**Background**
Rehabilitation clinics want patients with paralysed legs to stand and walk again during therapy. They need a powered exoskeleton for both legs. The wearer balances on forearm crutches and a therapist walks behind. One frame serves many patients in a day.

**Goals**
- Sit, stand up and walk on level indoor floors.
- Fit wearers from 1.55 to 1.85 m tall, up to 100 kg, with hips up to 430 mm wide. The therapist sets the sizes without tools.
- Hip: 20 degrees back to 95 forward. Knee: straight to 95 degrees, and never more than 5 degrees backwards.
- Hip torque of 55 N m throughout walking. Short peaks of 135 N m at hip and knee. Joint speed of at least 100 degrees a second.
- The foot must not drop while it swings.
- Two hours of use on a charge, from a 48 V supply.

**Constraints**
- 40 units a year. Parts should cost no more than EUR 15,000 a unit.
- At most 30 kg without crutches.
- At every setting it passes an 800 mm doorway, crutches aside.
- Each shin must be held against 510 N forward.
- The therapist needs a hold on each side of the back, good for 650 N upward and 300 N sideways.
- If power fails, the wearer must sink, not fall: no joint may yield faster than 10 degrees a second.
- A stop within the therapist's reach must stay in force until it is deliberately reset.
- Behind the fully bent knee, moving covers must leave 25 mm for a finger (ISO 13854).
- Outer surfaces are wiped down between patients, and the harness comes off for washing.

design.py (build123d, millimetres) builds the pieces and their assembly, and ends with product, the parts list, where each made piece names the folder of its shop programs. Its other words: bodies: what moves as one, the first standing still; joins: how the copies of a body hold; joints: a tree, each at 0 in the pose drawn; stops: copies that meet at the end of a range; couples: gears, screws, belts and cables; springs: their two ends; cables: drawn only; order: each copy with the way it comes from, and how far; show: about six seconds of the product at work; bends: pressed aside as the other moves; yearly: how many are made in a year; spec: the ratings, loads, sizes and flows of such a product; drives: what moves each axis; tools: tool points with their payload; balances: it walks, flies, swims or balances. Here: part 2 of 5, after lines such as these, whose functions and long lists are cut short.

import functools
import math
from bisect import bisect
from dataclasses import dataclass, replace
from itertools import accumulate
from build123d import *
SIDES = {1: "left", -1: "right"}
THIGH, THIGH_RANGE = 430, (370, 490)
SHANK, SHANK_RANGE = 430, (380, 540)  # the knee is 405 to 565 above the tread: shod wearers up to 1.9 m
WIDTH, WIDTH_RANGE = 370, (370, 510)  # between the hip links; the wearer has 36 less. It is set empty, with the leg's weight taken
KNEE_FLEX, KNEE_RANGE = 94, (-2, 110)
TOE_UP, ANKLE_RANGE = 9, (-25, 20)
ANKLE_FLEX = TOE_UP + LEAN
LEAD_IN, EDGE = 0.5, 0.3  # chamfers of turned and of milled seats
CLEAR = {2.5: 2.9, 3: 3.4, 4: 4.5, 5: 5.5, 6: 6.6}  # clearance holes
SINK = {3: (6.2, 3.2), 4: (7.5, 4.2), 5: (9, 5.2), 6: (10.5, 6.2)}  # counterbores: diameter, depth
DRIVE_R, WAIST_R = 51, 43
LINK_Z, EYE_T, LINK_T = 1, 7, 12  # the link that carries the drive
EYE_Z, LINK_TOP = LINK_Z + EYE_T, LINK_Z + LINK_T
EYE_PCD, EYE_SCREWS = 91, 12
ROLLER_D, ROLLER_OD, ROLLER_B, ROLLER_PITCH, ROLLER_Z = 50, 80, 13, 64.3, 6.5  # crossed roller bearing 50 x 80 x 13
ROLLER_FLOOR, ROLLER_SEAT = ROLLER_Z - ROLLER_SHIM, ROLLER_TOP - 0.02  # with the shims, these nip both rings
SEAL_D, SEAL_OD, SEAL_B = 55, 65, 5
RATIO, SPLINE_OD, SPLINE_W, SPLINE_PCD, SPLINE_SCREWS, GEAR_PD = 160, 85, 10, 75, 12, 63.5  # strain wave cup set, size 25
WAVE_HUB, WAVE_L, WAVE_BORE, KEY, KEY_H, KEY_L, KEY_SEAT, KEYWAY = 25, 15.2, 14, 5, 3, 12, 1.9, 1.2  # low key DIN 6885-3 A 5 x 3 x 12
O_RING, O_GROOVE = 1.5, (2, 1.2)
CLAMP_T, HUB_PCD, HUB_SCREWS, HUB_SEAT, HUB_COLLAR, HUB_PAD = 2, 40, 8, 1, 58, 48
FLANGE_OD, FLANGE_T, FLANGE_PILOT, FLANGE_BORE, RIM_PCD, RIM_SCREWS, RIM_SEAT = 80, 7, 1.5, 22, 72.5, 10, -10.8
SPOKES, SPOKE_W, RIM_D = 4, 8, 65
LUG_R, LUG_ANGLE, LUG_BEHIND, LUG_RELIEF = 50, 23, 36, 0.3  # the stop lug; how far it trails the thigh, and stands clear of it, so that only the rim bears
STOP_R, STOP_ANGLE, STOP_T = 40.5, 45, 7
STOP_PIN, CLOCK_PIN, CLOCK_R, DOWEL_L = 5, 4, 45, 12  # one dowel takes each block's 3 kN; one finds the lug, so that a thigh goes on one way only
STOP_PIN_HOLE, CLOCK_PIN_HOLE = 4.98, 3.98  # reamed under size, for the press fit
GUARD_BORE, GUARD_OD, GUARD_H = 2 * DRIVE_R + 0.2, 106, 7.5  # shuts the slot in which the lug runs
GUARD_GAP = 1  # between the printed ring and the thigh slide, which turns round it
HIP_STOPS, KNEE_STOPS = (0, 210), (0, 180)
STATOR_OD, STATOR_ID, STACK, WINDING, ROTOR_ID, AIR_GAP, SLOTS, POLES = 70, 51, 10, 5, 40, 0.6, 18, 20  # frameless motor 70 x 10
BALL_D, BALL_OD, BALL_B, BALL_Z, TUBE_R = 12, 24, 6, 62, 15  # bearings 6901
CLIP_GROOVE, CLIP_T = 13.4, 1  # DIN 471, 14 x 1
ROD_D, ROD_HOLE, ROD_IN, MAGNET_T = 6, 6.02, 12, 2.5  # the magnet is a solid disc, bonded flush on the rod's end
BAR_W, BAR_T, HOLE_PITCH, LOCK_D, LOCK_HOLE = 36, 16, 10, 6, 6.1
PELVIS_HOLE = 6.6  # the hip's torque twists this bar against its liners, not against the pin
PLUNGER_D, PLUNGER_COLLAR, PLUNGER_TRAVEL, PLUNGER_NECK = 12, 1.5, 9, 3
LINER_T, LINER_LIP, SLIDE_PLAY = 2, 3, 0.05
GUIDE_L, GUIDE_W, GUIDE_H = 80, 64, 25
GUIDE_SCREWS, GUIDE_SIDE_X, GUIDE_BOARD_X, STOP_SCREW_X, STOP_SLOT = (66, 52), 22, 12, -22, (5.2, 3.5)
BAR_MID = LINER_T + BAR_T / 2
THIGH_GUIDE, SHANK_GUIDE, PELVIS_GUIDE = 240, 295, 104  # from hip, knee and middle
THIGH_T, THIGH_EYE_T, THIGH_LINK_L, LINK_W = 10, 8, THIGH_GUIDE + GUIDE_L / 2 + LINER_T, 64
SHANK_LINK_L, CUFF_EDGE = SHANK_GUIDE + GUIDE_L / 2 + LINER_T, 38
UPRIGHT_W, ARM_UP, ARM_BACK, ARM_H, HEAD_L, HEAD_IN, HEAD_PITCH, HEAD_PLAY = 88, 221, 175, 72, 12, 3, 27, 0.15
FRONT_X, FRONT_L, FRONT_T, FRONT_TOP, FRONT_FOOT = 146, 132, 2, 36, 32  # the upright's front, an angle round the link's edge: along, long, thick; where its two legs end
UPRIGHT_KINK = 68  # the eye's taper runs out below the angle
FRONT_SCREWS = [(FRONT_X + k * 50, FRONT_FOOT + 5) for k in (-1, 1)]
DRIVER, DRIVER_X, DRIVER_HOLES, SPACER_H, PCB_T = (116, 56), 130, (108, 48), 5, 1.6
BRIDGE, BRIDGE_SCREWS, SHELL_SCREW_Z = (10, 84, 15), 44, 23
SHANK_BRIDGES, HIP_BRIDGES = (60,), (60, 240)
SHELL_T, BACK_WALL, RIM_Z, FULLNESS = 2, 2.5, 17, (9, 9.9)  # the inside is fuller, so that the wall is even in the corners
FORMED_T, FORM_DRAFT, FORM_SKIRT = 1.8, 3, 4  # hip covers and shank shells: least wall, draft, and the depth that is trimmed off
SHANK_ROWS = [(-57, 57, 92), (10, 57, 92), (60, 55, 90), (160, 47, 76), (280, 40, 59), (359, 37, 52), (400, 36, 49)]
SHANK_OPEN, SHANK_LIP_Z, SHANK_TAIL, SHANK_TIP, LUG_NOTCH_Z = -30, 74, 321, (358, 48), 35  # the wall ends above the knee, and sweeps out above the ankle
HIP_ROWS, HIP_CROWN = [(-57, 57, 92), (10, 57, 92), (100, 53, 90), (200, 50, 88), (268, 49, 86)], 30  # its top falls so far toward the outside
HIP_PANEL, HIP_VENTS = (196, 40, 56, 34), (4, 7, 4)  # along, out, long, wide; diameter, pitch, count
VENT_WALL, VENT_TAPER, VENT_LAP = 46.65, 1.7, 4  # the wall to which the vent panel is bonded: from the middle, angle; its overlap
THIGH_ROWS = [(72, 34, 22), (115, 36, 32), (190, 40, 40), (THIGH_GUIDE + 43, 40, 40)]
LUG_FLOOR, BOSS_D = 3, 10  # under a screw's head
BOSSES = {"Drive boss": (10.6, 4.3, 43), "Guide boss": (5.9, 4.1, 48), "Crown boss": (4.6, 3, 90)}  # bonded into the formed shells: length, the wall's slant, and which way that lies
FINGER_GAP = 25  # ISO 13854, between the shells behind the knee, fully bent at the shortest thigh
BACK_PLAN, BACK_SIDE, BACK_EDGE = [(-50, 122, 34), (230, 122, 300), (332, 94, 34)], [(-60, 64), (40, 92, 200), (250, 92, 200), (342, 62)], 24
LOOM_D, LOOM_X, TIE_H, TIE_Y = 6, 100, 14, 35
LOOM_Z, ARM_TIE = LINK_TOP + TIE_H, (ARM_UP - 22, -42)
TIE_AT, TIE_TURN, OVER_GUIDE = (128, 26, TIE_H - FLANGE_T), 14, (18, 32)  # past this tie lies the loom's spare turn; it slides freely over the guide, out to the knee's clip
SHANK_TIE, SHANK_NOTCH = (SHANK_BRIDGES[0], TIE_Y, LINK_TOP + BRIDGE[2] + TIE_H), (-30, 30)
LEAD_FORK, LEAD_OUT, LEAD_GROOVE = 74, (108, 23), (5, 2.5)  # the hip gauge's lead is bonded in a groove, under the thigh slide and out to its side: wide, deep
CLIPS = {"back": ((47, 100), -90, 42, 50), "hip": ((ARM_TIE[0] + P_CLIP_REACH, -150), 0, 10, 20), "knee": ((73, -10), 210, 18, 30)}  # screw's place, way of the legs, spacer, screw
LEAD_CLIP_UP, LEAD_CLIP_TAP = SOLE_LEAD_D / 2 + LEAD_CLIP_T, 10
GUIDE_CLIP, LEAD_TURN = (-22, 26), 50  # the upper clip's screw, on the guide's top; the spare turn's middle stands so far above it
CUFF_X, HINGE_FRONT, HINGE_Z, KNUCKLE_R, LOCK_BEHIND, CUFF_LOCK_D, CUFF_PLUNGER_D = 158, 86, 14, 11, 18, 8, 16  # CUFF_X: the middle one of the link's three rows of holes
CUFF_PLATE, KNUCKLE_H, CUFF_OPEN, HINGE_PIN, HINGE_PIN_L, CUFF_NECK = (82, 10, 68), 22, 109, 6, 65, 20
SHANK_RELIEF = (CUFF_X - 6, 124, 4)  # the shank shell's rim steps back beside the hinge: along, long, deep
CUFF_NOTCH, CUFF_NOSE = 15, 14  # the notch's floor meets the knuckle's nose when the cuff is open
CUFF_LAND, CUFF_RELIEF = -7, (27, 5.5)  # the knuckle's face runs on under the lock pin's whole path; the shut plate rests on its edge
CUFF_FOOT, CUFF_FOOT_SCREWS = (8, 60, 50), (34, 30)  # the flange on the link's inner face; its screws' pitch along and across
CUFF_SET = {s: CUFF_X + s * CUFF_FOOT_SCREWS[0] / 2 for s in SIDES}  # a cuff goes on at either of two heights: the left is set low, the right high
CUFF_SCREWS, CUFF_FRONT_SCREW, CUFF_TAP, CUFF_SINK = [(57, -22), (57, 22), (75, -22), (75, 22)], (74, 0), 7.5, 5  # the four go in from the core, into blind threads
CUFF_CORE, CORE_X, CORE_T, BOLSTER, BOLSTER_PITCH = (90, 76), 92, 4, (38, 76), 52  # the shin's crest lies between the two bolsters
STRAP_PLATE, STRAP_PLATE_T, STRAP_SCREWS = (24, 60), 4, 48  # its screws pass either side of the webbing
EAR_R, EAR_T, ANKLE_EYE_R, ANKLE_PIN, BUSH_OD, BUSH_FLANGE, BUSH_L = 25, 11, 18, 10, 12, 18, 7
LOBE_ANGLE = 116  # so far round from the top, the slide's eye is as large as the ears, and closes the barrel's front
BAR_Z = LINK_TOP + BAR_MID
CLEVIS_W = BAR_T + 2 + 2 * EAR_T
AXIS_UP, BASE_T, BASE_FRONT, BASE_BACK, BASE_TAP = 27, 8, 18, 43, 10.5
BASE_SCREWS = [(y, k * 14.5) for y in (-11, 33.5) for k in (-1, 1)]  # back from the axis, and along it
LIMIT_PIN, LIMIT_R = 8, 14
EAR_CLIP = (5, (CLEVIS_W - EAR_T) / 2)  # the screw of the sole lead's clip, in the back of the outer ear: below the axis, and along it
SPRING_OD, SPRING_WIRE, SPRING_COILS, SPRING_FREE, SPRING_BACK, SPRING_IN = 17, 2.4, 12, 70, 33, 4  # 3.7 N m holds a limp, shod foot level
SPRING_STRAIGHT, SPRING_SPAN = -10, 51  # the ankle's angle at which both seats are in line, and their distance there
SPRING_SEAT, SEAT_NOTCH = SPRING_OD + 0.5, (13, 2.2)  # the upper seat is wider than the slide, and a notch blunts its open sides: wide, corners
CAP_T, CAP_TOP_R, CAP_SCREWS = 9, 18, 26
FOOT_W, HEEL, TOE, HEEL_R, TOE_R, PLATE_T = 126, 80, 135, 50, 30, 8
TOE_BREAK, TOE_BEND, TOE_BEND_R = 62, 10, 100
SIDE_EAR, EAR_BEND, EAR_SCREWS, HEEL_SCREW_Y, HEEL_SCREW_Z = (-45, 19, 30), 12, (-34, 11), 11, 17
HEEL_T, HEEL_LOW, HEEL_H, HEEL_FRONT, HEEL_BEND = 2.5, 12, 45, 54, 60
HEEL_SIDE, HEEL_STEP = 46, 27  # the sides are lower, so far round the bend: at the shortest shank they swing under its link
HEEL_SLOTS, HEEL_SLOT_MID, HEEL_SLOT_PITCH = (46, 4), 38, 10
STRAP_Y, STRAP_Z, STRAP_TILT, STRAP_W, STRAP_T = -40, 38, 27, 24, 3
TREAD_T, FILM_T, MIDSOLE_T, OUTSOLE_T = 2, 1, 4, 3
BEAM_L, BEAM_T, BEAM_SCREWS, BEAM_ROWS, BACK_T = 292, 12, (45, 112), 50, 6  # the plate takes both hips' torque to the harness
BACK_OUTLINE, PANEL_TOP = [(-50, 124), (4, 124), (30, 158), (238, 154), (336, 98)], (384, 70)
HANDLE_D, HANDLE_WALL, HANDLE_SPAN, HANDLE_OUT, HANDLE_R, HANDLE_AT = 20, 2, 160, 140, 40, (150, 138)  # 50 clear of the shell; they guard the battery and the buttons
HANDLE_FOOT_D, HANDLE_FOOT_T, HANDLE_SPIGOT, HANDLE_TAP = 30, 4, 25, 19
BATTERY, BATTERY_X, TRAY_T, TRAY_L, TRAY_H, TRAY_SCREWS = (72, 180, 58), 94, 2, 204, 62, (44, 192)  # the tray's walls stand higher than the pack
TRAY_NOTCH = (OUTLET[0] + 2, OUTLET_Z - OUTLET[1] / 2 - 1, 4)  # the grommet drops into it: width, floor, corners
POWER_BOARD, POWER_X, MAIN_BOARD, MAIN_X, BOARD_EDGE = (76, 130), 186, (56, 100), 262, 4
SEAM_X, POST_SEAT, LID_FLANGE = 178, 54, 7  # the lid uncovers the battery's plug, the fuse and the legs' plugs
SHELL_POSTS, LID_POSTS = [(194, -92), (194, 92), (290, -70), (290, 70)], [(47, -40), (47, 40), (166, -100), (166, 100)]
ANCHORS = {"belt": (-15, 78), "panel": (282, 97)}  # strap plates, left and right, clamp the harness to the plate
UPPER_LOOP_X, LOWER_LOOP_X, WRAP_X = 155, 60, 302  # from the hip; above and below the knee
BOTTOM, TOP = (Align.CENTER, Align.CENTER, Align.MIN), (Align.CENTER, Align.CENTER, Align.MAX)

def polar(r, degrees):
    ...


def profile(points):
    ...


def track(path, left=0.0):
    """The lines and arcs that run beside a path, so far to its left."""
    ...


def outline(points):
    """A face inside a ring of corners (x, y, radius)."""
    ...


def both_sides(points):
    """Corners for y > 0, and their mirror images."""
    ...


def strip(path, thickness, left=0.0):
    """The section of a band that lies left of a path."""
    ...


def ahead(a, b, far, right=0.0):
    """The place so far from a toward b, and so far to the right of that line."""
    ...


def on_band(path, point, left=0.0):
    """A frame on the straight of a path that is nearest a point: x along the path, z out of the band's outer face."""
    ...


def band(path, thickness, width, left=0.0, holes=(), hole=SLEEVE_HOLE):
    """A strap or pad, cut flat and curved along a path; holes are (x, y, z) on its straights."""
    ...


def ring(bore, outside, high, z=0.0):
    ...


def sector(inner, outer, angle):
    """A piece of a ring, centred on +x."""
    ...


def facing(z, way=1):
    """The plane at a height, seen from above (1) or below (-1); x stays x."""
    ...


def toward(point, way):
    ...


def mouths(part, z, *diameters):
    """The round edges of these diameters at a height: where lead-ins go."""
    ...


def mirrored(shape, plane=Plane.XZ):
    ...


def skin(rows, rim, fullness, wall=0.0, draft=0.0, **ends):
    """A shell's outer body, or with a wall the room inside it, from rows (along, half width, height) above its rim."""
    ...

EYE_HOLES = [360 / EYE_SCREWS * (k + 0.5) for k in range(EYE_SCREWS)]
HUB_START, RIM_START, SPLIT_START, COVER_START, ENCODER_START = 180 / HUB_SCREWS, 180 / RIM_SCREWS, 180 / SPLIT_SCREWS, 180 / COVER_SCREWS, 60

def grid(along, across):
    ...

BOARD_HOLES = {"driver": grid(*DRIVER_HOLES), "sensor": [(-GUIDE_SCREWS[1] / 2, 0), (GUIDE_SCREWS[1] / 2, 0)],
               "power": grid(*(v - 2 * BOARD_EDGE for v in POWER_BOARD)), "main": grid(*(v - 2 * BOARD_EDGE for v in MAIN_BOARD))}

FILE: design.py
def make_wave_generator():
    ball, race, rim, top = 0.07 * GEAR_PD, 0.41 * GEAR_PD, 0.475 * GEAR_PD, SPLINE_W - 0.3
    with BuildPart() as part:
        revolve(profile([(WAVE_BORE / 2, 0), (rim, 0), (rim, top), (race + 0.4 * ball, top), (race + 0.4 * ball, SPLINE_W / 2), (race - 0.4 * ball, SPLINE_W / 2), (race - 0.4 * ball, top),
                         (WAVE_HUB / 2, top), (WAVE_HUB / 2, WAVE_L), (WAVE_BORE / 2, WAVE_L)]), Axis.Z)
        with Locations(facing(SPLINE_W / 2)), PolarLocations(race, 23):  # the balls of its thin bearing, as plain studs
            Cylinder(0.35 * ball, ball / 2, align=BOTTOM)
        with Locations((0, WAVE_BORE / 4 + KEYWAY / 2, 0)):
            Box(KEY, WAVE_BORE / 2 + KEYWAY, WAVE_L, align=BOTTOM, mode=Mode.SUBTRACT)
    return part.part


def make_roller_outer_ring():
    p, h, c = ROLLER_PITCH / 2 + 0.25, 3.5, ROLLER_B / 2
    with BuildPart() as part:
        revolve(profile([(p, 0), (ROLLER_OD / 2, 0, 0.65), (ROLLER_OD / 2, ROLLER_B, 0.65), (p, ROLLER_B), (p, c + h), (p + h, c), (p, c - h)]), Axis.Z)
    return part.part


def make_roller_inner_ring():
    p, h, c = ROLLER_PITCH / 2, 3.5, ROLLER_B / 2
    with BuildPart() as part:  # the row of crossed rollers is one ridge
        revolve(profile([(ROLLER_D / 2, 0, 0.65), (p - 0.25, 0), (p - 0.25, c - h), (p, c - h), (p + h, c), (p, c + h), (p - 0.25, c + h), (p - 0.25, ROLLER_B), (ROLLER_D / 2, ROLLER_B, 0.65)]), Axis.Z)
    return part.part


def make_ball_inner_ring():
    return ring(BALL_D, 15.8, BALL_B)


def make_ball_outer_ring():
    with BuildPart() as part:
        revolve(profile([(7.95, 0.3), (10.1, 0.3), (10.1, 0), (BALL_OD / 2, 0), (BALL_OD / 2, BALL_B), (10.1, BALL_B), (10.1, BALL_B - 0.3), (7.95, BALL_B - 0.3)]), Axis.Z)
    return part.part


def make_lip_seal():
    r, rim = SEAL_D / 2, SEAL_OD / 2
    with BuildPart() as part:
        revolve(profile([(r + 0.8, 0), (rim, 0), (rim, SEAL_B, 0.4), (rim - 1.2, SEAL_B), (rim - 1.2, 1.2), (r + 1.8, 1.2), (r + 1.6, SEAL_B - 0.6), (r + 0.6, SEAL_B - 0.6), (r, SEAL_B - 1.6)]), Axis.Z)
    return part.part


def make_o_ring():
    with BuildPart() as part:
        Torus((SPLINE_OD + O_RING) / 2, O_RING / 2)
    return part.part


def make_stator_stack():
    with BuildPart() as part:
        add(ring(STATOR_ID, STATOR_OD, STACK))
        with PolarLocations(STATOR_ID / 2, SLOTS):
            Box(2.4, 1.2, STACK, align=BOTTOM, mode=Mode.SUBTRACT)
    return part.part


def make_stator_windings():
    outer, inner = STATOR_OD / 2 - 2, STATOR_ID / 2 + 1.3
    with BuildPart() as part:
        for foot, tip in ((0, -WINDING), (STACK, STACK + WINDING)):
            revolve(profile([(inner, foot), (outer, foot), (outer, tip, 1.5), (inner, tip, 1.5)]), Axis.Z)
            with Locations(facing(tip)), PolarLocations((outer + inner) / 2, SLOTS):
                Box(outer - inner + 2, 1, 1.5 * WINDING, mode=Mode.SUBTRACT)
    return part.part


def make_motor_rotor():
    outer = STATOR_ID / 2 - AIR_GAP
    with BuildPart() as part:
        add(ring(ROTOR_ID, 2 * outer, STACK + 4, -2))
        with Locations(facing(-2)), PolarLocations(outer, POLES):
            Box(5.4, 0.5, STACK + 4, align=BOTTOM, mode=Mode.SUBTRACT)
    return part.part


def make_encoder_magnet():
    with BuildPart() as part:
        Cylinder(ROD_D / 2, MAGNET_T, align=BOTTOM)
    return part.part


def make_key():
    with BuildPart() as part:
        with BuildSketch():
            SlotOverall(KEY_L, KEY)
        extrude(amount=KEY_H)
    return part.part


def make_circlip():
    with BuildPart() as part:
        with BuildSketch():
            with Locations((0, 0.4)):
                Circle(CLIP_GROOVE / 2 + 1.7)
            with Locations((-2.8, -7.8), (2.8, -7.8)):
                Circle(1.9)
                Circle(0.75, mode=Mode.SUBTRACT)
            Circle(CLIP_GROOVE / 2, mode=Mode.SUBTRACT)
            Rectangle(2.4, CLIP_GROOVE, align=(Align.CENTER, Align.MAX), mode=Mode.SUBTRACT)
        extrude(amount=CLIP_T)
    return part.part


def make_gauge_foil():
    """A full bridge on one ring of foil, a gauge on each spoke, with its amplifier."""
    with BuildPart() as part:
        with BuildSketch():
            Circle(SEAL_D / 2 - 0.3)
            with PolarLocations(SEAL_D / 2 + 1.5, SPOKES, 180 / SPOKES):
                Rectangle(5, 5)
            Circle(HUB_PCD / 2 + 5, mode=Mode.SUBTRACT)
        extrude(amount=-0.4)
    return part.part


# ======== Links. Each lies along +x from its joint's axis, in the frame of that joint's drive
def eye_outline(points):
    """A link's outline: the round eye, tangents to the first corner, then the corners (x, y, radius) in turn."""
    def touch(x, y, *_):
        return polar(DRIVE_R, math.degrees(math.atan2(y, x) + math.copysign(math.acos(DRIVE_R / math.hypot(x, y)), y)))
    first, last = touch(*points[0]), touch(*points[-1])
    face = Face(Wire([*track([first, *points, last]), Edge.make_three_point_arc(last, (-DRIVE_R, 0), first)]))
    return face if face.normal_at().Z > 0 else -face


def under_stop(angle, stops):
    return any(abs((angle - stop + 180) % 360 - 180) < STOP_ANGLE / 2 for stop in stops)


def drive_link(points, stops, bridges):
    """The plate that carries a drive, its board and a shell. The eye clamps the output bearing and holds the lip seal."""
    with BuildPart() as part:
        extrude(Pos(0, 0, LINK_Z) * eye_outline(points), amount=LINK_T)
        with BuildSketch(facing(EYE_Z)):
            Circle(DRIVE_R + 0.3)
            Rectangle(DRIVE_R + 28, 3 * DRIVE_R, align=(Align.CENTER, Align.CENTER))
            with Locations((-DRIVE_R, 0)):
                Rectangle(DRIVE_R, 3 * DRIVE_R)
        extrude(amount=LINK_T, mode=Mode.SUBTRACT)
        with Locations(facing(EYE_Z)):
            CounterBoreHole(SEAL_OD / 2, ROLLER_OD / 2, EYE_Z - ROLLER_FLOOR)
        chamfer(mouths(part, EYE_Z, ROLLER_OD) + mouths(part, ROLLER_FLOOR, SEAL_OD), EDGE)
        for angle in EYE_HOLES:
            with Locations(toward((*polar(EYE_PCD / 2, angle), LINK_Z), (0, 0, -1))):
                Hole(CLEAR[4] / 2) if under_stop(angle, stops) else CounterBoreHole(CLEAR[4] / 2, SINK[4][0] / 2, SINK[4][1])
        with Locations(*(polar(EYE_PCD / 2, angle) for angle in stops)):
            Hole(STOP_PIN_HOLE / 2)
        with Locations((DRIVER_X, 0)), Locations(*BOARD_HOLES["driver"]):
            Hole(3 / 2)
        with Locations(facing(LINK_Z, -1)), Locations(*((x, k * BRIDGE_SCREWS / 2) for x in bridges for k in (1, -1))):
            CounterBoreHole(CLEAR[4] / 2, SINK[4][0] / 2, SINK[4][1])
    return part.part


def make_hip_link_left():
    """Solid, as its arm is twisted by the trunk's weight in each step."""
    half, low, top, back = UPRIGHT_W / 2, ARM_UP - ARM_H / 2, ARM_UP + ARM_H / 2, -ARM_BACK - BAR_T
    with BuildPart() as part:
        add(drive_link([(UPRIGHT_KINK, half, 200), (top, half, 24), (top, back, 4), (low, back, 4), (low, -half, 24), (UPRIGHT_KINK, -half, 200)], HIP_STOPS, HIP_BRIDGES))
        with Locations((ARM_UP, -ARM_BACK, LINK_Z)):  # the groove that takes the pelvis slide's head
            Box(2 * ARM_H, BAR_T + HEAD_PLAY, HEAD_IN, align=BOTTOM, mode=Mode.SUBTRACT)
            with GridLocations(HEAD_PITCH, 0, 3, 1):
                Hole(CLEAR[6] / 2)
        with Locations(CLIPS["hip"][0]):
            Hole(4 / 2)
        with Locations(*FRONT_SCREWS):
            Hole(3 / 2)
    return part.part


def make_hip_link_right():
    return mirrored(make_hip_link_left())


FRONT_Y = UPRIGHT_W / 2 + 2 * FRONT_T
FRONT = [(FRONT_FOOT, LINK_Z - FRONT_T), (FRONT_Y, LINK_Z - FRONT_T, 2 * FRONT_T), (FRONT_Y, FRONT_TOP)]


def make_upright_front():
    """Shuts the front of the hip's driver bay, where a crutch knocks against it."""
    with BuildPart() as part:
        add(band(FRONT, FRONT_T, FRONT_L))
        with Locations(*(toward((y, LINK_Z - FRONT_T, x - FRONT_X), (0, -1, 0)) for x, y in FRONT_SCREWS)):
            CounterSinkHole(CLEAR[3] / 2, 1.12 * 3, counter_sink_angle=90)
    return part.part


SHANK_POCKETS = [(CUFF_X - 64, 46, 42), *((x, 22, 42) for x in CUFF_SET.values()), (CUFF_X + 67, 52, 42), (WRAP_X, 34, 32)]  # along, long, wide


def make_shank_link():
    with BuildPart() as part:
        add(drive_link(both_sides([(CUFF_X - 36, CUFF_EDGE, 100), (CUFF_X + 44, CUFF_EDGE, 40), (SHANK_GUIDE - 50, LINK_W / 2, 40), (SHANK_LINK_L, LINK_W / 2, 6)]), KNEE_STOPS, SHANK_BRIDGES))
        with BuildSketch(facing(LINK_TOP)):  # pockets between the ribs
            for x, long, wide in SHANK_POCKETS:
                with Locations((x, 0)):
                    RectangleRounded(long, wide, 8)
        extrude(amount=3 - LINK_T, mode=Mode.SUBTRACT)
        with Locations(facing(LINK_Z, -1)), Locations((SHANK_GUIDE, 0)), Locations(*grid(*GUIDE_SCREWS)):
            CounterBoreHole(CLEAR[5] / 2, SINK[5][0] / 2, LINK_T - 4)
        with Locations((WRAP_X, 0, LINK_TOP)), GridLocations(STRAP_SCREWS, 0, 2, 1):
            Hole(4 / 2)
        with Locations((CUFF_X, 0)), GridLocations(*CUFF_FOOT_SCREWS, 3, 3):  # the cuff's bracket, on either edge
            Hole(5 / 2)
    return part.part


def thigh_eye(points, thickness):
    """A plate that is screwed to a torque flange's rim; the channel that leads the gauge's wire out is cut later, in the link and the slide."""
    with BuildPart() as part:
        extrude(Pos(0, 0, -FLANGE_T) * eye_outline(points), amount=-thickness)
        with Locations(facing(-FLANGE_T)):
            Hole(FLANGE_OD / 2, FLANGE_PILOT)
        chamfer(mouths(part, -FLANGE_T, FLANGE_OD), EDGE)
        with Locations(facing(-FLANGE_T - thickness, -1)), PolarLocations(RIM_PCD / 2, RIM_SCREWS, RIM_START):
            CounterBoreHole(CLEAR[4] / 2, SINK[4][0] / 2, FLANGE_T + thickness + RIM_SEAT)
        with Locations(*(polar(CLOCK_R, s * LUG_BEHIND) for s in SIDES)):  # the dowel, pressed into one of them, makes it a left or a right
            Hole(CLOCK_PIN_HOLE / 2)
    return part.part


def make_thigh_link():
    """Solid, as it takes the same sideways moment as the hip link."""
    with BuildPart() as part:
        add(thigh_eye(both_sides([(100, LINK_W / 2, 100), (THIGH_LINK_L, LINK_W / 2, 6)]), THIGH_T))
        with BuildSketch(facing(-FLANGE_T)):
            SlotCenterToCenter(64, 5)
            with Locations((52, 0)):
                SlotCenterToCenter(52, 5)
        extrude(amount=-FLANGE_PILOT - 2.5, mode=Mode.SUBTRACT)
        with BuildSketch(facing(-FLANGE_T)):
            for end in both_sides([LEAD_OUT]):  # one for each leg
                SlotArc(Edge.make_line((LEAD_FORK, 0), end), LEAD_GROOVE[0])
        extrude(amount=-LEAD_GROOVE[1], mode=Mode.SUBTRACT)
        with Locations(facing(-FLANGE_T - THIGH_T, -1)), Locations((THIGH_GUIDE, 0)), Locations(*grid(*GUIDE_SCREWS)):
            CounterBoreHole(CLEAR[5] / 2, SINK[5][0] / 2, THIGH_T - 4)
        with Locations((UPPER_LOOP_X, 0, -FLANGE_T)), GridLocations(STRAP_SCREWS, 0, 2, 1):
            Hole(4 / 2)
    return part.part


def lock_holes(first, last):
    return [first + k * HOLE_PITCH for k in range(round((last - first) / HOLE_PITCH) + 1)]


def indexing(first, last, z, faces=(1,), hole=LOCK_HOLE):
    """What is cut from a slide whose middle lies at z: a hole for each setting, and the groove of the stop screw."""
    with BuildPart() as part:
        with Locations(*(toward((x, 0, z), (0, 1, 0)) for x in lock_holes(first, last))):
            Cylinder(hole / 2, BAR_W + 2)
        for way in faces:
            with BuildSketch(facing(z + way * BAR_T / 2, way)), Locations(((first + last) / 2 - STOP_SCREW_X, 0)):
                SlotOverall(last - first + 5, STOP_SLOT[0])
            extrude(amount=-STOP_SLOT[1], mode=Mode.ADD)
    return part.part


THIGH_HOLES = tuple(v - THIGH_GUIDE for v in THIGH_RANGE)
SHANK_HOLES = tuple(v - SHANK_GUIDE for v in SHANK_RANGE)
PELVIS_HOLES = tuple(v / 2 - PELVIS_GUIDE for v in WIDTH_RANGE)


def make_thigh_slide():
    low, root, end = -FLANGE_T - THIGH_EYE_T, THIGH_HOLES[0] - GUIDE_L / 2 - LINER_T - 1, THIGH_HOLES[1] + GUIDE_L / 2
    points = both_sides([(LOWER_LOOP_X + 3, STRAP_PLATE[1] / 2, 20), (root - 6, BAR_W / 2, 12), (end, BAR_W / 2, 3)])
    with BuildPart() as part:
        add(thigh_eye(points, THIGH_EYE_T))
        with BuildSketch(facing(-FLANGE_T)):  # the full thickness begins clear of the guard ring
            add(eye_outline(points))
            Circle(GUARD_OD / 2 + GUARD_GAP, mode=Mode.SUBTRACT)
        extrude(amount=BAR_T - THIGH_EYE_T)
        with Locations((0, 0, low + BAR_T - 1)):  # clears the shank link
            Box(2 * root, 3 * DRIVE_R, 2, align=BOTTOM, mode=Mode.SUBTRACT)
        with BuildSketch(facing(-FLANGE_T - FLANGE_PILOT - 2.5)), Locations((42, 0)):
            SlotCenterToCenter(42, 5)
        extrude(amount=BAR_T, mode=Mode.SUBTRACT)
        add(indexing(*THIGH_HOLES, low + BAR_T / 2), mode=Mode.SUBTRACT)
        with Locations(*both_sides([CLIPS["knee"][0]])):  # one for each leg
            Hole(4 / 2)
        with Locations((LOWER_LOOP_X, 0)), Locations(*STRAP_HOLES):
            Hole(4 / 2)
    return part.part


SPRING_LOW = BASE_T - AXIS_UP - SPRING_IN  # the spring's ends, above the ankle's axis
SPRING_HIGH = SPRING_LOW + SPRING_SPAN


def spring_chord():
    """The spring's lower end (back, up), its lean and its length. It bows from seat to seat, but is drawn straight, along their front edges"""
    front, bend = SPRING_BACK - SPRING_SEAT / 2, ANKLE_FLEX - SPRING_STRAIGHT
    low, high = Vector(front, SPRING_LOW + SPRING_IN), Vector(front, SPRING_HIGH - SPRING_IN).rotate(Axis.Z, bend)
    lean = (high - low).get_angle(Vector(0, 1))
    sunk = [SPRING_IN / math.cos(math.radians(angle)) for angle in (lean, bend - lean)]
    return ahead(tuple(low), tuple(high), -sunk[0], SPRING_OD / 2), lean, (high - low).length + sum(sunk)


SPRING_FOOT, SPRING_LEAN, SPRING_L = spring_chord()


def make_shank_slide():
    """From the ankle's axis: x up, y back. The same piece serves both legs."""
    lug = [Vector(x, y).rotate(Axis.Z, SPRING_STRAIGHT) for x, y in ((SPRING_HIGH - SPRING_IN, 0), (SPRING_HIGH - SPRING_IN, BASE_BACK), (SPRING_HIGH + 5, BASE_BACK), (SPRING_HIGH + 10, 0))]
    with BuildPart() as part:
        with BuildSketch() as plan:
            Circle(ANKLE_EYE_R)
            add(sector(BUSH_OD / 2, EAR_R, LOBE_ANGLE), rotation=-LOBE_ANGLE / 2)
            Rectangle(SHANK_HOLES[1] + GUIDE_L / 2, BAR_W, align=(Align.MIN, Align.CENTER))
            Polygon(*(tuple(p)[:2] for p in reversed(lug)), align=None)
            fillet([v for v in plan.vertices() if v.X > 1] + [plan.vertices().sort_by_distance(polar(ANKLE_EYE_R, -LOBE_ANGLE))[0]], 3.5)
            with Locations(Rot(0, 0, SPRING_STRAIGHT) * Pos(SPRING_HIGH - SPRING_IN, SPRING_BACK)):
                RectangleRounded(2 * SPRING_IN, *SEAT_NOTCH, mode=Mode.SUBTRACT)
            Circle(BUSH_OD / 2, mode=Mode.SUBTRACT)
            spare = math.degrees(0.1 / LIMIT_R)
            SlotArc(Edge.make_circle(LIMIT_R, start_angle=ANKLE_RANGE[0] + spare, end_angle=ANKLE_RANGE[1] - spare), LIMIT_PIN + 0.2, mode=Mode.SUBTRACT)
        extrude(amount=BAR_T / 2, both=True)
        chamfer(mouths(part, BAR_T / 2, BUSH_OD) + mouths(part, -BAR_T / 2, BUSH_OD), EDGE)
        with Locations(Rot(0, 0, SPRING_STRAIGHT) * toward((SPRING_HIGH - SPRING_IN, SPRING_BACK, 0), (-1, 0, 0))):
            Hole(SPRING_SEAT / 2, SPRING_IN)
        add(indexing(*SHANK_HOLES, 0, (1, -1)), mode=Mode.SUBTRACT)
    return part.part


def make_pelvis_slide():
    """From the hip link's inner face, x inboard."""
    with BuildPart() as part:
        with BuildSketch():
            add(outline(both_sides([(-HEAD_IN, ARM_H / 2), (HEAD_L, ARM_H / 2, 2), (HEAD_L, BAR_W / 2, 3.5), (PELVIS_HOLES[1] + GUIDE_L / 2 - 8, BAR_W / 2, 3)])))
        extrude(amount=BAR_T / 2, both=True)
        with Locations(*(toward((-HEAD_IN, k * HEAD_PITCH, 0), (-1, 0, 0)) for k in (-1, 0, 1))):
            Hole(6 / 2, HEAD_L + HEAD_IN)
        add(indexing(*PELVIS_HOLES, 0, hole=PELVIS_HOLE), mode=Mode.SUBTRACT)
    return part.part


def make_guide():
    """Stands on z = 0; the slide's root lies toward +x."""
    with BuildPart() as part:
        with BuildSketch():
            RectangleRounded(GUIDE_L, GUIDE_W, 3)
        extrude(amount=GUIDE_H)
        Box(GUIDE_L, BAR_W + 2 * LINER_T + 0.1, BAR_T + 2 * LINER_T + 0.05, align=BOTTOM, mode=Mode.SUBTRACT)
        with Locations(*grid(*GUIDE_SCREWS), (STOP_SCREW_X, 0)):
            Hole(5 / 2)
        with Locations(*((GUIDE_BOARD_X, y, GUIDE_H) for y, _ in BOARD_HOLES["sensor"])):
            Hole(3 / 2, 9)
        with Locations((*GUIDE_CLIP, GUIDE_H)):
            Hole(3 / 2, LEAD_CLIP_TAP)
        with Locations(toward((0, 0, BAR_MID), (0, 1, 0))):  # takes the plunger from either side
            Hole(PLUNGER_D / 2)
        with Locations(*(toward((i * GUIDE_SIDE_X, k * GUIDE_W / 2, BAR_MID), (0, k, 0)) for i in (1, -1) for k in (1, -1))):
            Hole(3 / 2, 9)
    return part.part


LINER_RELIEF, LINER_RELIEFS = 2.6, grid(GUIDE_L - 1.8, BAR_W + 2 * LINER_T + 1.5)  # in the corners of the lips

def make_liner():
    """One of the two halves that line a guide; its lips keep it there."""
    half, end = BAR_W / 2 + LINER_T + SLIDE_PLAY, GUIDE_L / 2 + 0.1
    with BuildPart() as part:
        with BuildSketch():
            Rectangle(2 * (end + LINER_T - 0.1), 2 * (half + LINER_LIP))
            with Locations((0, half + LINER_LIP), (0, -half - LINER_LIP)):
                Rectangle(2 * end, 2 * LINER_LIP, mode=Mode.SUBTRACT)
            with Locations(*LINER_RELIEFS):
                Circle(LINER_RELIEF / 2, mode=Mode.SUBTRACT)
            with Locations((STOP_SCREW_X, 0)):
                Circle(CLEAR[5] / 2, mode=Mode.SUBTRACT)
        extrude(amount=BAR_MID)
        with Locations((0, 0, LINER_T - SLIDE_PLAY)):
            Box(2 * GUIDE_L, BAR_W + 2 * SLIDE_PLAY, BAR_T, align=BOTTOM, mode=Mode.SUBTRACT)
        with Locations((0, 0, BAR_MID)):
            Box(LOCK_D + 2, GUIDE_W, LOCK_D + 2, mode=Mode.SUBTRACT)
    return part.part


def make_shell_bridge():
    with BuildPart() as part:
        Box(*BRIDGE, align=BOTTOM)
        with GridLocations(0, BRIDGE_SCREWS, 1, 2):
            Hole(4 / 2)
        with Locations(*(toward((0, k * BRIDGE[1] / 2, SHELL_SCREW_Z - LINK_TOP), (0, k, 0)) for k in (1, -1))):
            Hole(3 / 2, 9)
    return part.part


# ======== Shin cuff hinge
CUFF_SEAT = HINGE_FRONT - CUFF_EDGE  # the link's front edge
CUFF_LINK = HINGE_Z - LINK_Z  # and its inner face
CUFF_FOOT_HOLES = [toward((CUFF_LINK + CUFF_FOOT[0], HINGE_FRONT - i * CUFF_FOOT_SCREWS[1], k * CUFF_FOOT_SCREWS[0] / 2), (1, 0, 0)) for i in (0, 1) for k in (1, -1)]


def make_cuff_bracket():
    r, (thick, long, high) = KNUCKLE_R, CUFF_FOOT
    side, neck = CUFF_LINK + thick, LOCK_BEHIND + KNUCKLE_R + 2
    with BuildPart() as part:
        with BuildSketch():
            add(outline([(-CUFF_NOSE, -r), (3, -r, 10), (r + 1, CUFF_LAND, 8), (side, CUFF_LAND, 1), (side, neck + long), (CUFF_LINK, neck + long), (CUFF_LINK, CUFF_SEAT - 6, 8),
                         (0, neck, 8), (-CUFF_NOSE, neck, 4)]))
        extrude(amount=KNUCKLE_H / 2, both=True)
        with Locations((side - thick / 2, neck + long / 2)):
            Box(thick, long, high)
        Hole(HINGE_PIN / 2)
        with Locations((0, LOCK_BEHIND)):
            Hole(CUFF_LOCK_D / 2 + 0.05)
        with Locations(*CUFF_FOOT_HOLES):
            CounterSinkHole(CLEAR[5] / 2, 1.12 * 5, thick, counter_sink_angle=90)
    return part.part


def make_cuff_plate():
    r, (length, thick, high), (reach, corner) = KNUCKLE_R, CUFF_PLATE, CUFF_RELIEF
    with BuildPart() as part:
        with BuildSketch():
            with Locations((0, LOCK_BEHIND / 2)):
                SlotCenterToCenter(LOCK_BEHIND, 2 * r, rotation=90)
            add(outline([(0, -r), (length, -r, 2), (length, thick - r), (r, thick - r, 8.5), (r, LOCK_BEHIND), (0, LOCK_BEHIND)]))
        extrude(amount=high / 2, both=True)
        Box(2 * CUFF_NOTCH, 8 * r, KNUCKLE_H + 0.2, mode=Mode.SUBTRACT)
        with BuildSketch(Plane.XZ.offset(-CUFF_LAND)):
            RectangleRounded(2 * reach, KNUCKLE_H + 0.2, corner)
        extrude(amount=-r, mode=Mode.SUBTRACT)
        Hole(HINGE_PIN / 2 + 0.05)
        with Locations((0, LOCK_BEHIND)):
            Hole(CUFF_PLUNGER_D / 2)
        with Locations(*(toward((x, thick - r, z), (0, 1, 0)) for x, z in CUFF_SCREWS)):
            Hole(4 / 2, CUFF_TAP)
        with Locations(Plane.XZ.offset(r)), Locations(CUFF_FRONT_SCREW):
            CounterBoreHole(CLEAR[4] / 2, SINK[4][0] / 2, CUFF_SINK)
    return part.part


CORE_HOLES, STRAP_HOLES = [(x - CORE_X, z) for x, z in (CUFF_FRONT_SCREW, *CUFF_SCREWS)], [(0, -STRAP_SCREWS / 2), (0, STRAP_SCREWS / 2)]


def make_cuff_core():
    with BuildPart() as part:
        add(patch(*CUFF_CORE, CORE_T, 5))
        with Locations(CORE_HOLES[0]):
            Hole(4 / 2)
        with Locations(facing(CORE_T)), Locations(*CORE_HOLES[1:]):
            CounterSinkHole(CLEAR[4] / 2, 1.12 * 4, counter_sink_angle=90)
    return part.part


def make_strap_plate():
    with BuildPart() as part:
        add(patch(*STRAP_PLATE, STRAP_PLATE_T, 5))
        with Locations(facing(STRAP_PLATE_T)), Locations(*STRAP_HOLES):
            CounterSinkHole(CLEAR[4] / 2, 1.12 * 4, counter_sink_angle=90)
    return part.part


# ======== Ankle and foot
def make_ankle_bracket_left():
    """From the ankle's axis: x down, y back, z outboard. A clevis, with the spring's seat behind it."""
    floor = AXIS_UP - BASE_T
    with BuildPart() as part:
        with BuildSketch() as plan:
            Circle(EAR_R)
            add(outline([(0, EAR_R), (floor, EAR_R, 6.5), (floor, BASE_BACK, 1), (AXIS_UP, BASE_BACK), (AXIS_UP, -BASE_FRONT), (0, -BASE_FRONT)]))
            fillet([v for v in plan.vertices() if abs(v.Y + BASE_FRONT) < 0.01 and v.X < floor], 6.5)
        extrude(amount=CLEVIS_W / 2, both=True)
        with Locations((floor - 2 * EAR_R, 0)):
            Box(4 * EAR_R, 4 * BASE_BACK, CLEVIS_W - 2 * EAR_T + 0.1, mode=Mode.SUBTRACT)
        Hole(ANKLE_PIN / 2)
        with Locations((-LIMIT_R, 0)):
            Hole(LIMIT_PIN / 2)
        chamfer(mouths(part, CLEVIS_W / 2, ANKLE_PIN, LIMIT_PIN), EDGE)
        with Locations(*((0, k * CAP_SCREWS / 2, CLEVIS_W / 2) for k in (1, -1))):
            Hole(3 / 2, EAR_T + 1)
        with Locations(*((AXIS_UP - HEEL_SCREW_Z, k * HEEL_SCREW_Y, -CLEVIS_W / 2) for k in (1, -1))):
            Hole(4 / 2, EAR_T + 1)
        with Locations(toward((floor, SPRING_BACK, 0), (-1, 0, 0))):
            Hole(SPRING_SEAT / 2, SPRING_IN)
        with Locations(*(toward((AXIS_UP, y, z), (1, 0, 0)) for y, z in BASE_SCREWS)):
            Hole(5 / 2, BASE_TAP)
        with Locations(toward((EAR_CLIP[0], EAR_R, EAR_CLIP[1]), (0, 1, 0))):
            Hole(3 / 2, LEAD_CLIP_TAP)
    return part.part


def make_ankle_bracket_right():
    return mirrored(make_ankle_bracket_left())


ANKLE_CAP = [(0, 0), (EAR_R, 0), (EAR_R, 1), (CAP_TOP_R, CAP_T), (0, CAP_T)]


def make_ankle_cap():
    with BuildPart() as part:
        revolve(profile(ANKLE_CAP), Axis.Z)
        with Locations(facing(CAP_T)), GridLocations(0, CAP_SCREWS, 1, 2):
            CounterBoreHole(CLEAR[3] / 2, SINK[3][0] / 2, CAP_T - 5)
    return part.part


def make_ankle_spring():
    return ring(SPRING_OD - 2 * SPRING_WIRE, SPRING_OD, SPRING_L)


TOE_L = TOE - TOE_BREAK - math.radians(TOE_BEND) * TOE_BEND_R


def sole_layer(top, thickness, inset=0.0):
    """A layer of the foot, from under the ankle on the footplate's top face: y back, the toe turned up."""
    half, bend = FOOT_W / 2 - inset, Axis((0, -TOE_BREAK, TOE_BEND_R), (-1, 0, 0))
    heel = outline([(half, -TOE_BREAK), (half, HEEL - inset, HEEL_R - inset), (-half, HEEL - inset, HEEL_R - inset), (-half, -TOE_BREAK)])
    toe = outline([(half, -TOE_BREAK), (half, inset - TOE_BREAK - TOE_L, TOE_R - inset), (-half, inset - TOE_BREAK - TOE_L, TOE_R - inset), (-half, -TOE_BREAK)])
    with BuildPart() as part:
        extrude(Pos(0, 0, top) * heel, amount=-thickness)
        revolve(part.faces().sort_by(Axis.Y)[0], bend, TOE_BEND)
        extrude((Pos(0, 0, top) * toe).rotate(bend, TOE_BEND), amount=-thickness)
    return part.part


EAR_PATH = [(-FOOT_W / 2 - PLATE_T, SIDE_EAR[2]), (-FOOT_W / 2 - PLATE_T, -PLATE_T, EAR_BEND + PLATE_T), (-FOOT_W / 2 + 3 * PLATE_T, -PLATE_T)]
TAB_FRONT, TAB_BACK, TAB_END, TAB_ROOT = BASE_FRONT + 3, BASE_BACK + 3, FOOT_W / 2 + CLEVIS_W + 2, 17
TAB = [(FOOT_W / 2 - 30, -TAB_FRONT - TAB_ROOT), (FOOT_W / 2, -TAB_FRONT - TAB_ROOT), (FOOT_W / 2 + TAB_ROOT, -TAB_FRONT, 20), (TAB_END, -TAB_FRONT, 6), (TAB_END, TAB_BACK, 6), (FOOT_W / 2 + 14, TAB_BACK, 30),
       (FOOT_W / 2 - 24, HEEL - 8), (FOOT_W / 2 - 30, TAB_BACK)]  # its root spreads into the sole
TAB_HOLES = [(FOOT_W / 2 + CLEVIS_W / 2 + x, y) for y, x in BASE_SCREWS]


def make_footplate_left():
    front, back, _ = SIDE_EAR
    with BuildPart() as part:
        add(sole_layer(0, PLATE_T))
        extrude(outline(TAB), amount=-PLATE_T)
        with Locations((-FOOT_W / 2, (front + back) / 2)):  # bend reliefs each side of the ear
            Box(4 * PLATE_T, back - front + 2 * PLATE_T, 4 * PLATE_T, mode=Mode.SUBTRACT)
        extrude(Plane.XZ.offset(-front) * strip(EAR_PATH, PLATE_T), amount=back - front, dir=(0, 1, 0))
        with Locations(*TAB_HOLES):
            Hole(CLEAR[5] / 2)
        with Locations(*(toward((-FOOT_W / 2, y, HEEL_SCREW_Z), (1, 0, 0)) for y in EAR_SCREWS)):
            Hole(4 / 2, PLATE_T + 1)
    return part.part


def make_footplate_right():
    return mirrored(make_footplate_left(), Plane.YZ)


HEEL_PATH = [(FOOT_W / 2, -HEEL_FRONT), (FOOT_W / 2, HEEL, HEEL_BEND), (-FOOT_W / 2, HEEL, HEEL_BEND), (-FOOT_W / 2, -HEEL_FRONT)]
HEEL_HOLES = [(y, HEEL_SCREW_Z) for y in (EAR_SCREWS[0], -HEEL_SCREW_Y, HEEL_SCREW_Y)]
HEEL_SLOT_Z = [HEEL_SLOT_MID + k * HEEL_SLOT_PITCH for k in (-1, 0, 1)]
HEEL_SLOT_FROM = 12  # degrees round the bend, from the back
HEEL_TOP = HEEL_LOW + HEEL_H
HEEL_CUT = [(-8, HEEL_TOP + 2), (-8, HEEL_TOP), (0, HEEL_TOP, 5), (0, HEEL_SIDE, 5), (2 * HEEL_BEND, HEEL_SIDE), (2 * HEEL_BEND, HEEL_TOP + 2)]  # forward from the step, and up


def make_heel_piece():
    span = math.degrees(HEEL_SLOTS[0] / (HEEL_BEND - HEEL_T / 2))
    with BuildPart() as part:
        extrude(Pos(0, 0, HEEL_TOP) * strip(HEEL_PATH, HEEL_T), amount=HEEL_H, dir=(0, 0, -1))
        for k in (1, -1):
            with Locations(*(Pos(k * (FOOT_W / 2 - HEEL_BEND), HEEL - HEEL_BEND, z) * Rot(0, 0, 90 - k * (HEEL_SLOT_FROM + span / 2)) for z in HEEL_SLOT_Z)):
                add(extrude(sector(HEEL_BEND - 6, HEEL_BEND + 2, span), amount=HEEL_SLOTS[1] / 2, both=True, mode=Mode.PRIVATE), mode=Mode.SUBTRACT)
            out, back = polar(1, HEEL_STEP)
            step = Plane((k * (FOOT_W / 2 - HEEL_BEND), HEEL - HEEL_BEND), x_dir=(k * back, -out, 0), z_dir=(-out, -k * back, 0))
            extrude(step * outline(HEEL_CUT), amount=HEEL_BEND + 2, dir=(k * out, back, 0), mode=Mode.SUBTRACT)
        with Locations(*(toward((0, y, z), (1, 0, 0)) for y, z in [*HEEL_HOLES, (STRAP_Y, STRAP_Z)])):
            Hole(CLEAR[4] / 2)
    return part.part


TREAD_IN, FILM_TAIL, FILM_PLAY = 12, 10, 0.5  # the film lies in the pocket of the sole's rim
ARCH, ARCH_Y = (24, 94), sum(SIDE_EAR[:2]) / 2  # here the rim is wider, to pass inside the ear and its reliefs


def make_tread():
    return sole_layer(TREAD_T, TREAD_T, TREAD_IN)


def insole(grown=0.0):
    """The left film with its tail, or the pocket that is so much larger all round."""
    top, thickness = grown - PLATE_T, FILM_T + 2 * grown
    with BuildPart() as part:
        add(sole_layer(top, thickness, TREAD_IN - grown))
        with Locations((-FOOT_W / 2, ARCH_Y, top)):
            Box(2 * (ARCH[0] - grown), ARCH[1] - 2 * grown, thickness, align=TOP, mode=Mode.SUBTRACT)
        with Locations((FOOT_W / 2 - TREAD_IN, 0, top)):
            Box(2 * (TREAD_IN + grown), FILM_TAIL + 2 * grown, thickness, align=TOP)
    return part.part


def make_sensor_film_left():
    return insole()


def make_sensor_film_right():
    return mirrored(insole(), Plane.YZ)


def make_sole_rim_left():
    """Bonds the sole to the footplate all round, so that no shear or peel reaches the film. The film's tail is sealed into its gap."""
    with BuildPart() as part:
        add(sole_layer(-PLATE_T, FILM_T))
        add(insole(FILM_PLAY), mode=Mode.SUBTRACT)
    return part.part


def make_sole_rim_right():
    return mirrored(make_sole_rim_left(), Plane.YZ)


def make_midsole():
    return sole_layer(-PLATE_T - FILM_T, MIDSOLE_T)


def make_outsole():
    return sole_layer(-PLATE_T - FILM_T - MIDSOLE_T, OUTSOLE_T)


FOOT_STRAP = [(FOOT_W / 2 - HEEL_T, -11), (FOOT_W / 2 - HEEL_T, 56, 58), (0, 108, 52), (HEEL_T - FOOT_W / 2, 56, 58), (HEEL_T - FOOT_W / 2, -11)]


def make_ratchet_strap():
    """A toothed strap over the instep, with its pad; its ratchet buckle, at -x, is worked from the inner side."""
    with BuildPart() as part:
        add(band(FOOT_STRAP, STRAP_T, STRAP_W, holes=[(k * FOOT_W / 2, 0, 0) for k in (1, -1)], hole=CLEAR[4]))
        add(band([(45, 68.9), FOOT_STRAP[2], (-45, 68.9)], 6, STRAP_W + 10, STRAP_T - 0.5))
        crown = track(FOOT_STRAP)[3]
        with Locations(*(Plane(crown @ (k / 11), x_dir=crown % (k / 11), z_dir=(0, 0, 1)).location for k in range(12))):
            Box(3.4, 3.6, STRAP_W - 8)
        with Locations(on_band(FOOT_STRAP, (-42, 72))):
            Box(38, STRAP_W + 4, 9, align=BOTTOM)
            with Locations(Location((6, 0, 11), (0, -10, 0))):
                Box(34, STRAP_W, 4)  # lever
            with Locations(Location((34, 0, -2), (0, 22, 0))):
                Box(40, STRAP_W - 6, 2.5)  # the strap's free end
    return part.part


# ======== Shells
# A shell's screws: along, half width of what it is screwed to, height
SHANK_LUGS = [(SHANK_BRIDGES[0], BRIDGE[1] / 2, SHELL_SCREW_Z), (SHANK_GUIDE - GUIDE_SIDE_X, GUIDE_W / 2, LINK_TOP + BAR_MID)]
HIP_LUGS = [(x, BRIDGE[1] / 2, SHELL_SCREW_Z) for x in HIP_BRIDGES]
THIGH_LUGS = [(THIGH_GUIDE + k * GUIDE_SIDE_X, GUIDE_W / 2, BAR_MID - FLANGE_T) for k in (1, -1)]
FORMED = {"Shank shell": (SHANK_ROWS, SHANK_LUGS, ("Drive boss", "Guide boss")), "Hip cover": (HIP_ROWS, HIP_LUGS, ("Drive boss", "Crown boss"))}


def shank_trim(front):
    """What the router takes out of the shank shell's front or rear wall, seen from the side."""
    tip, end = SHANK_TIP[0], SHANK_ROWS[-1][0] + 1
    with BuildSketch() as sketch:
        add(outline([(-80, 0), (SHANK_OPEN, 0), (SHANK_OPEN, SHANK_LIP_Z, 7), (-80, SHANK_LIP_Z + 16)]))
        with BuildLine():
            Polyline(SHANK_TIP, (tip, 120), (end, 120), (end, 0), (SHANK_TAIL, 0), (SHANK_TAIL, RIM_Z - 1))
            RadiusArc((SHANK_TAIL, RIM_Z - 1), SHANK_TIP, -60)
        make_face()
        with Locations((SHANK_GUIDE, BAR_Z - 10)):  # for the length lock
            RectangleRounded(22, 42, 3)
        if front:
            with Locations((SHANK_RELIEF[0], 0)):
                RectangleRounded(SHANK_RELIEF[1], 2 * (RIM_Z + SHANK_RELIEF[2]), 3)
        else:
            with Locations((SHANK_NOTCH[0], RIM_Z)):  # for the loom's fold
                RectangleRounded(SHANK_NOTCH[1], 40, 7)
            with Locations((SHANK_RANGE[0], 0)):  # for the ankle spring's lug, at the shortest shank
                RectangleRounded(2 * (SHANK_RANGE[0] - SHANK_LINK_L), 2 * LUG_NOTCH_Z, 7)
    return sketch.sketch


def front_bay():
    """The gap in the hip cover that the upright's front fills."""
    with BuildSketch() as sketch, Locations((FRONT_X, 0)):
        RectangleRounded(FRONT_L + 2, 2 * FRONT_TOP + 2, 2.5)
    return sketch.sketch


def hip_trim(front):
    """The same for the hip cover."""
    with BuildSketch() as sketch:
        if front:
            with Locations(HIP_PANEL[:2]):  # the vent panel lies sunk behind this window
                RectangleRounded(*HIP_PANEL[2:], 2.5)
            add(front_bay())
        else:
            with Locations((LOOM_X, LOOM_Z - 10), (ARM_TIE[0], LOOM_Z - 10)):
                RectangleRounded(18, 40, 5)
    return sketch.sketch


def formed_body(name, wall=0.0):
    """A formed shell's body before it is trimmed, or with a wall the tool inside it."""
    rows = FORMED[name][0]
    return skin(rows, RIM_Z - FORM_SKIRT, FULLNESS[bool(wall)], wall, FORM_DRAFT, start=(rows[0][1], "z"), end=(HIP_CROWN, "y"))


def formed_shell(name, trims):
    """A vacuum-formed shell with a hole for each screw's head. trims: for its walls at -y and +y."""
    lugs = FORMED[name][1]
    with BuildPart() as part:
        add(formed_body(name))
        add(formed_body(name, FORMED_T), mode=Mode.SUBTRACT)
        split(bisect_by=facing(RIM_Z))
        for trim, way in zip(trims, (-1, 1)):
            with BuildSketch(Plane.XZ):
                add(trim)
            extrude(amount=80, dir=(0, way, 0), mode=Mode.SUBTRACT)
        with Locations(*(toward((x, 0, z), (0, 1, 0)) for x, _, z in lugs)):
            Hole(SINK[3][0] / 2)
    return part.part


@functools.cache
def make_shank_shell_left():
    return formed_shell("Shank shell", [shank_trim(True), shank_trim(False)])


def make_shank_shell_right():
    return mirrored(make_shank_shell_left())


@functools.cache
def make_hip_cover_left():
    return formed_shell("Hip cover", [hip_trim(False), hip_trim(True)])


def make_hip_cover_right():
    return mirrored(make_hip_cover_left())


def make_vent_panel():
    (x, z, long, wide), (vent, pitch, count) = HIP_PANEL, HIP_VENTS
    with BuildPart() as part:
        with BuildSketch():
            RectangleRounded(long + 2 * VENT_LAP, wide + 2 * VENT_LAP, 1.5 * VENT_LAP)
            with Locations((-x, -z)):
                add(front_bay(), mode=Mode.SUBTRACT)
            with Locations((long / 2 - 5, 0)), GridLocations(0, pitch, 1, count):
                Circle(vent / 2, mode=Mode.SUBTRACT)
        extrude(amount=SHELL_T)
    return part.part


def boss(name):
    length, slant, _ = BOSSES[name]
    with BuildPart() as part:
        Cylinder(BOSS_D / 2, length + 1, align=BOTTOM)
        with Locations((0, 0, length + 1)):
            CounterBoreHole(CLEAR[3] / 2, SINK[3][0] / 2, length + 1 - LUG_FLOOR)
        split(bisect_by=Plane(Pos(0, 0, length) * Rot(0, slant, 0)), keep=Keep.BOTTOM)
    return part.part


def make_drive_boss():
    return boss("Drive boss")


def make_guide_boss():
    return boss("Guide boss")


def make_crown_boss():
    return boss("Crown boss")


@functools.cache
def make_thigh_shell_left():
    rim = 1 - FLANGE_T
    with BuildPart() as part:
        add(skin(THIGH_ROWS, rim, 6, start=(34, "z")))
        with BuildPart(mode=Mode.SUBTRACT):  # the room inside, less a lug for each screw
            add(skin(THIGH_ROWS, rim, 6, SHELL_T, start=(34, "z")))
            with Locations(*((x, k * (half + 15), z - 6) for x, half, z in THIGH_LUGS for k in (1, -1))):
                Box(12, 30, 24, mode=Mode.SUBTRACT)
        with Locations(*(toward((x, k * (half + LUG_FLOOR), z), (0, k, 0)) for x, half, z in THIGH_LUGS for k in (1, -1))):
            Hole(CLEAR[3] / 2, LUG_FLOOR + 1)
            Cylinder(SINK[3][0] / 2, 30, align=BOTTOM, mode=Mode.SUBTRACT)
        with BuildSketch(Plane.XZ):
            with Locations((THIGH_GUIDE, BAR_MID - FLANGE_T - 10)):  # for the lock pin
                RectangleRounded(22, 42, 3)
        extrude(amount=60, both=True, mode=Mode.SUBTRACT)
        with BuildSketch(Plane.XZ), Locations((TIE_AT[0] - 20, rim)):  # the loom comes in on the underside, and leaves by the open end
            RectangleRounded(38, 44, 6)
        extrude(amount=-60, mode=Mode.SUBTRACT)
        with Locations(Pos(THIGH_RANGE[0], 0) * Rot(0, 0, KNEE_RANGE[1])):  # the rear corner is cut back from the shank shell
            Box(THIGH, 2 * (SHANK_ROWS[1][1] + FINGER_GAP), THIGH, mode=Mode.SUBTRACT)
    return part.part


def make_thigh_shell_right():
    return mirrored(make_thigh_shell_left())


# ======== Back unit
BEAM_HOLES = [hole for y in BEAM_SCREWS for hole in grid(BEAM_ROWS, 2 * y)]
HANDLE_HOLES = [(HANDLE_AT[0] + i * HANDLE_SPAN / 2, k * HANDLE_AT[1]) for k in (1, -1) for i in (1, -1)]
TRAY_HOLES = [(BATTERY_X + x, y) for x, y in grid(*TRAY_SCREWS)]
BACK_BOARD_HOLES = [(at + x, y) for at, board in ((POWER_X, "power"), (MAIN_X, "main")) for x, y in BOARD_HOLES[board]]
ANCHOR_HOLES = [(x + along, k * y) for x, y in ANCHORS.values() for k in SIDES for _, along in STRAP_HOLES]
# The plate is whole above the beam; its windows widen upward, as the bending moment falls.
BACK_WINDOWS = [both_sides([(-38, 32, 8), (10, 32, 8)]), both_sides([(84, 8, 8), (160, 50, 30), (226, 50, 10), (232, 36, 6), (320, 36, 10)]),
                *([(x, k * y, 8) for x, y in ((206, 74), (248, 60), (248, 84), (240, 116), (206, 116))] for k in SIDES)]
BACK_CORNERS = both_sides([(x, y, 10) for x, y in BACK_OUTLINE])


def make_crossbeam():
    with BuildPart() as part:
        with BuildSketch():
            RectangleRounded(ARM_H, BEAM_L, 4)
        extrude(amount=BEAM_T)
        with Locations(*BEAM_HOLES):
            Hole(5 / 2)
        with Locations(facing(0, -1)), Locations((0, PELVIS_GUIDE), (0, -PELVIS_GUIDE)), Locations(*grid(*GUIDE_SCREWS[::-1])):
            CounterBoreHole(CLEAR[5] / 2, SINK[5][0] / 2, BEAM_T - 4)
        with BuildSketch(), Locations((0, PELVIS_GUIDE), (0, -PELVIS_GUIDE)):
            RectangleRounded(34, 60, 8)
        extrude(amount=BEAM_T - 4, mode=Mode.SUBTRACT)
    return part.part


def make_back_plate():
    with BuildPart() as part:
        with BuildSketch():
            add(outline(BACK_CORNERS))
            add([outline(window) for window in BACK_WINDOWS], mode=Mode.SUBTRACT)
        extrude(amount=-BACK_T)
        for holes, d in ((SHELL_POSTS + LID_POSTS + TRAY_HOLES + ANCHOR_HOLES + both_sides([CLIPS["back"][0]]), 4), (BACK_BOARD_HOLES, 3)):
            with Locations(*holes):
                Hole(d / 2)
        for holes, d in ((BEAM_HOLES, 5), (HANDLE_HOLES, 6)):
            with Locations(facing(-BACK_T, -1)), Locations(*holes):
                CounterSinkHole(CLEAR[d] / 2, 1.12 * d, counter_sink_angle=90)
    return part.part


HANDLE = [(-HANDLE_SPAN / 2, 0), (-HANDLE_SPAN / 2, HANDLE_OUT, HANDLE_R), (HANDLE_SPAN / 2, HANDLE_OUT, HANDLE_R), (HANDLE_SPAN / 2, 0)]
HANDLE_BORE = HANDLE_D / 2 - HANDLE_WALL - 0.04  # the spigot is bonded in the tube
HANDLE_FOOT = [(0, 0), (HANDLE_FOOT_D / 2, 0), (HANDLE_FOOT_D / 2, HANDLE_FOOT_T, 1), (HANDLE_BORE, HANDLE_FOOT_T), (HANDLE_BORE, HANDLE_FOOT_T + HANDLE_SPIGOT, LEAD_IN), (0, HANDLE_FOOT_T + HANDLE_SPIGOT)]


def make_handle():
    with BuildPart() as part:
        with BuildSketch(Plane.XZ), Locations(HANDLE[0]):
            Circle(HANDLE_D / 2)
            Circle(HANDLE_D / 2 - HANDLE_WALL, mode=Mode.SUBTRACT)
        sweep(path=Wire(track(HANDLE)))
    return part.part


def make_handle_foot():
    with BuildPart() as part:
        revolve(profile(HANDLE_FOOT), Axis.Z)
        Hole(6 / 2, HANDLE_TAP)
    return part.part


TRAY_HALF = BATTERY[0] / 2 + 0.2 + TRAY_T
TRAY = [(-TRAY_HALF, TRAY_H), (-TRAY_HALF, 0, 2 * TRAY_T), (TRAY_HALF, 0, 2 * TRAY_T), (TRAY_HALF, TRAY_H)]
TRAY_BOLTS = [(x, 0, z) for x, z in grid(*TRAY_SCREWS)]


def tray_notch():
    """Across the wall and up it; its mouth is rounded, to lead the grommet in."""
    wide, floor, r = TRAY_NOTCH
    half = [(wide / 2, floor, r), (wide / 2, TRAY_H, r), (wide, TRAY_H), (wide, TRAY_H + r)]
    return outline([*half, *((-across, *rest) for across, *rest in reversed(half))])


def make_battery_tray():
    with BuildPart() as part:
        add(band(TRAY, TRAY_T, TRAY_L, holes=TRAY_BOLTS, hole=CLEAR[4]))
        extrude(Plane.ZY * tray_notch(), amount=TRAY_HALF, dir=(1, 0, 0), mode=Mode.SUBTRACT)
    return part.part


@functools.cache
def back_body(less=0.0):
    """The back unit's outer shape, or that shape less a wall."""
    with BuildPart() as part:
        with BuildSketch():
            add(outline(both_sides(BACK_PLAN)))
            if less:
                offset(amount=-less)
        extrude(amount=2 * BACK_SIDE[1][1])
        extrude(Plane.XZ * strip(BACK_SIDE, 2 * BACK_SIDE[1][1], -less), amount=2 * BACK_PLAN[0][1], both=True, mode=Mode.SUBTRACT)
        walls = [face for face in part.faces() if abs(face.normal_at().Z) < 0.01]
        fillet([e for face in walls for e in face.edges() if min(v.Z for v in e.vertices()) > 1], BACK_EDGE - less)
    return part.part


@functools.cache
def back_skin():
    with BuildPart() as part:
        add(back_body())
        add(back_body(BACK_WALL), mode=Mode.SUBTRACT)
    return part.part


def posts(places):
    """Solid posts from the back plate to the shell, each with a seat for a screw's head."""
    with BuildPart() as part:
        with Locations(*places):
            Cylinder(5, POST_SEAT, align=BOTTOM)
            with Locations((0, 0, POST_SEAT - 4)):
                Cylinder(6.5, 60, align=BOTTOM)
    return part.part


def post_holes(places):
    with BuildPart() as part:
        with Locations(*((x, y, POST_SEAT) for x, y in places)):
            Cylinder(CLEAR[4] / 2, 2 * POST_SEAT + 2)
            Cylinder(4.25, 60, align=BOTTOM)
    return part.part
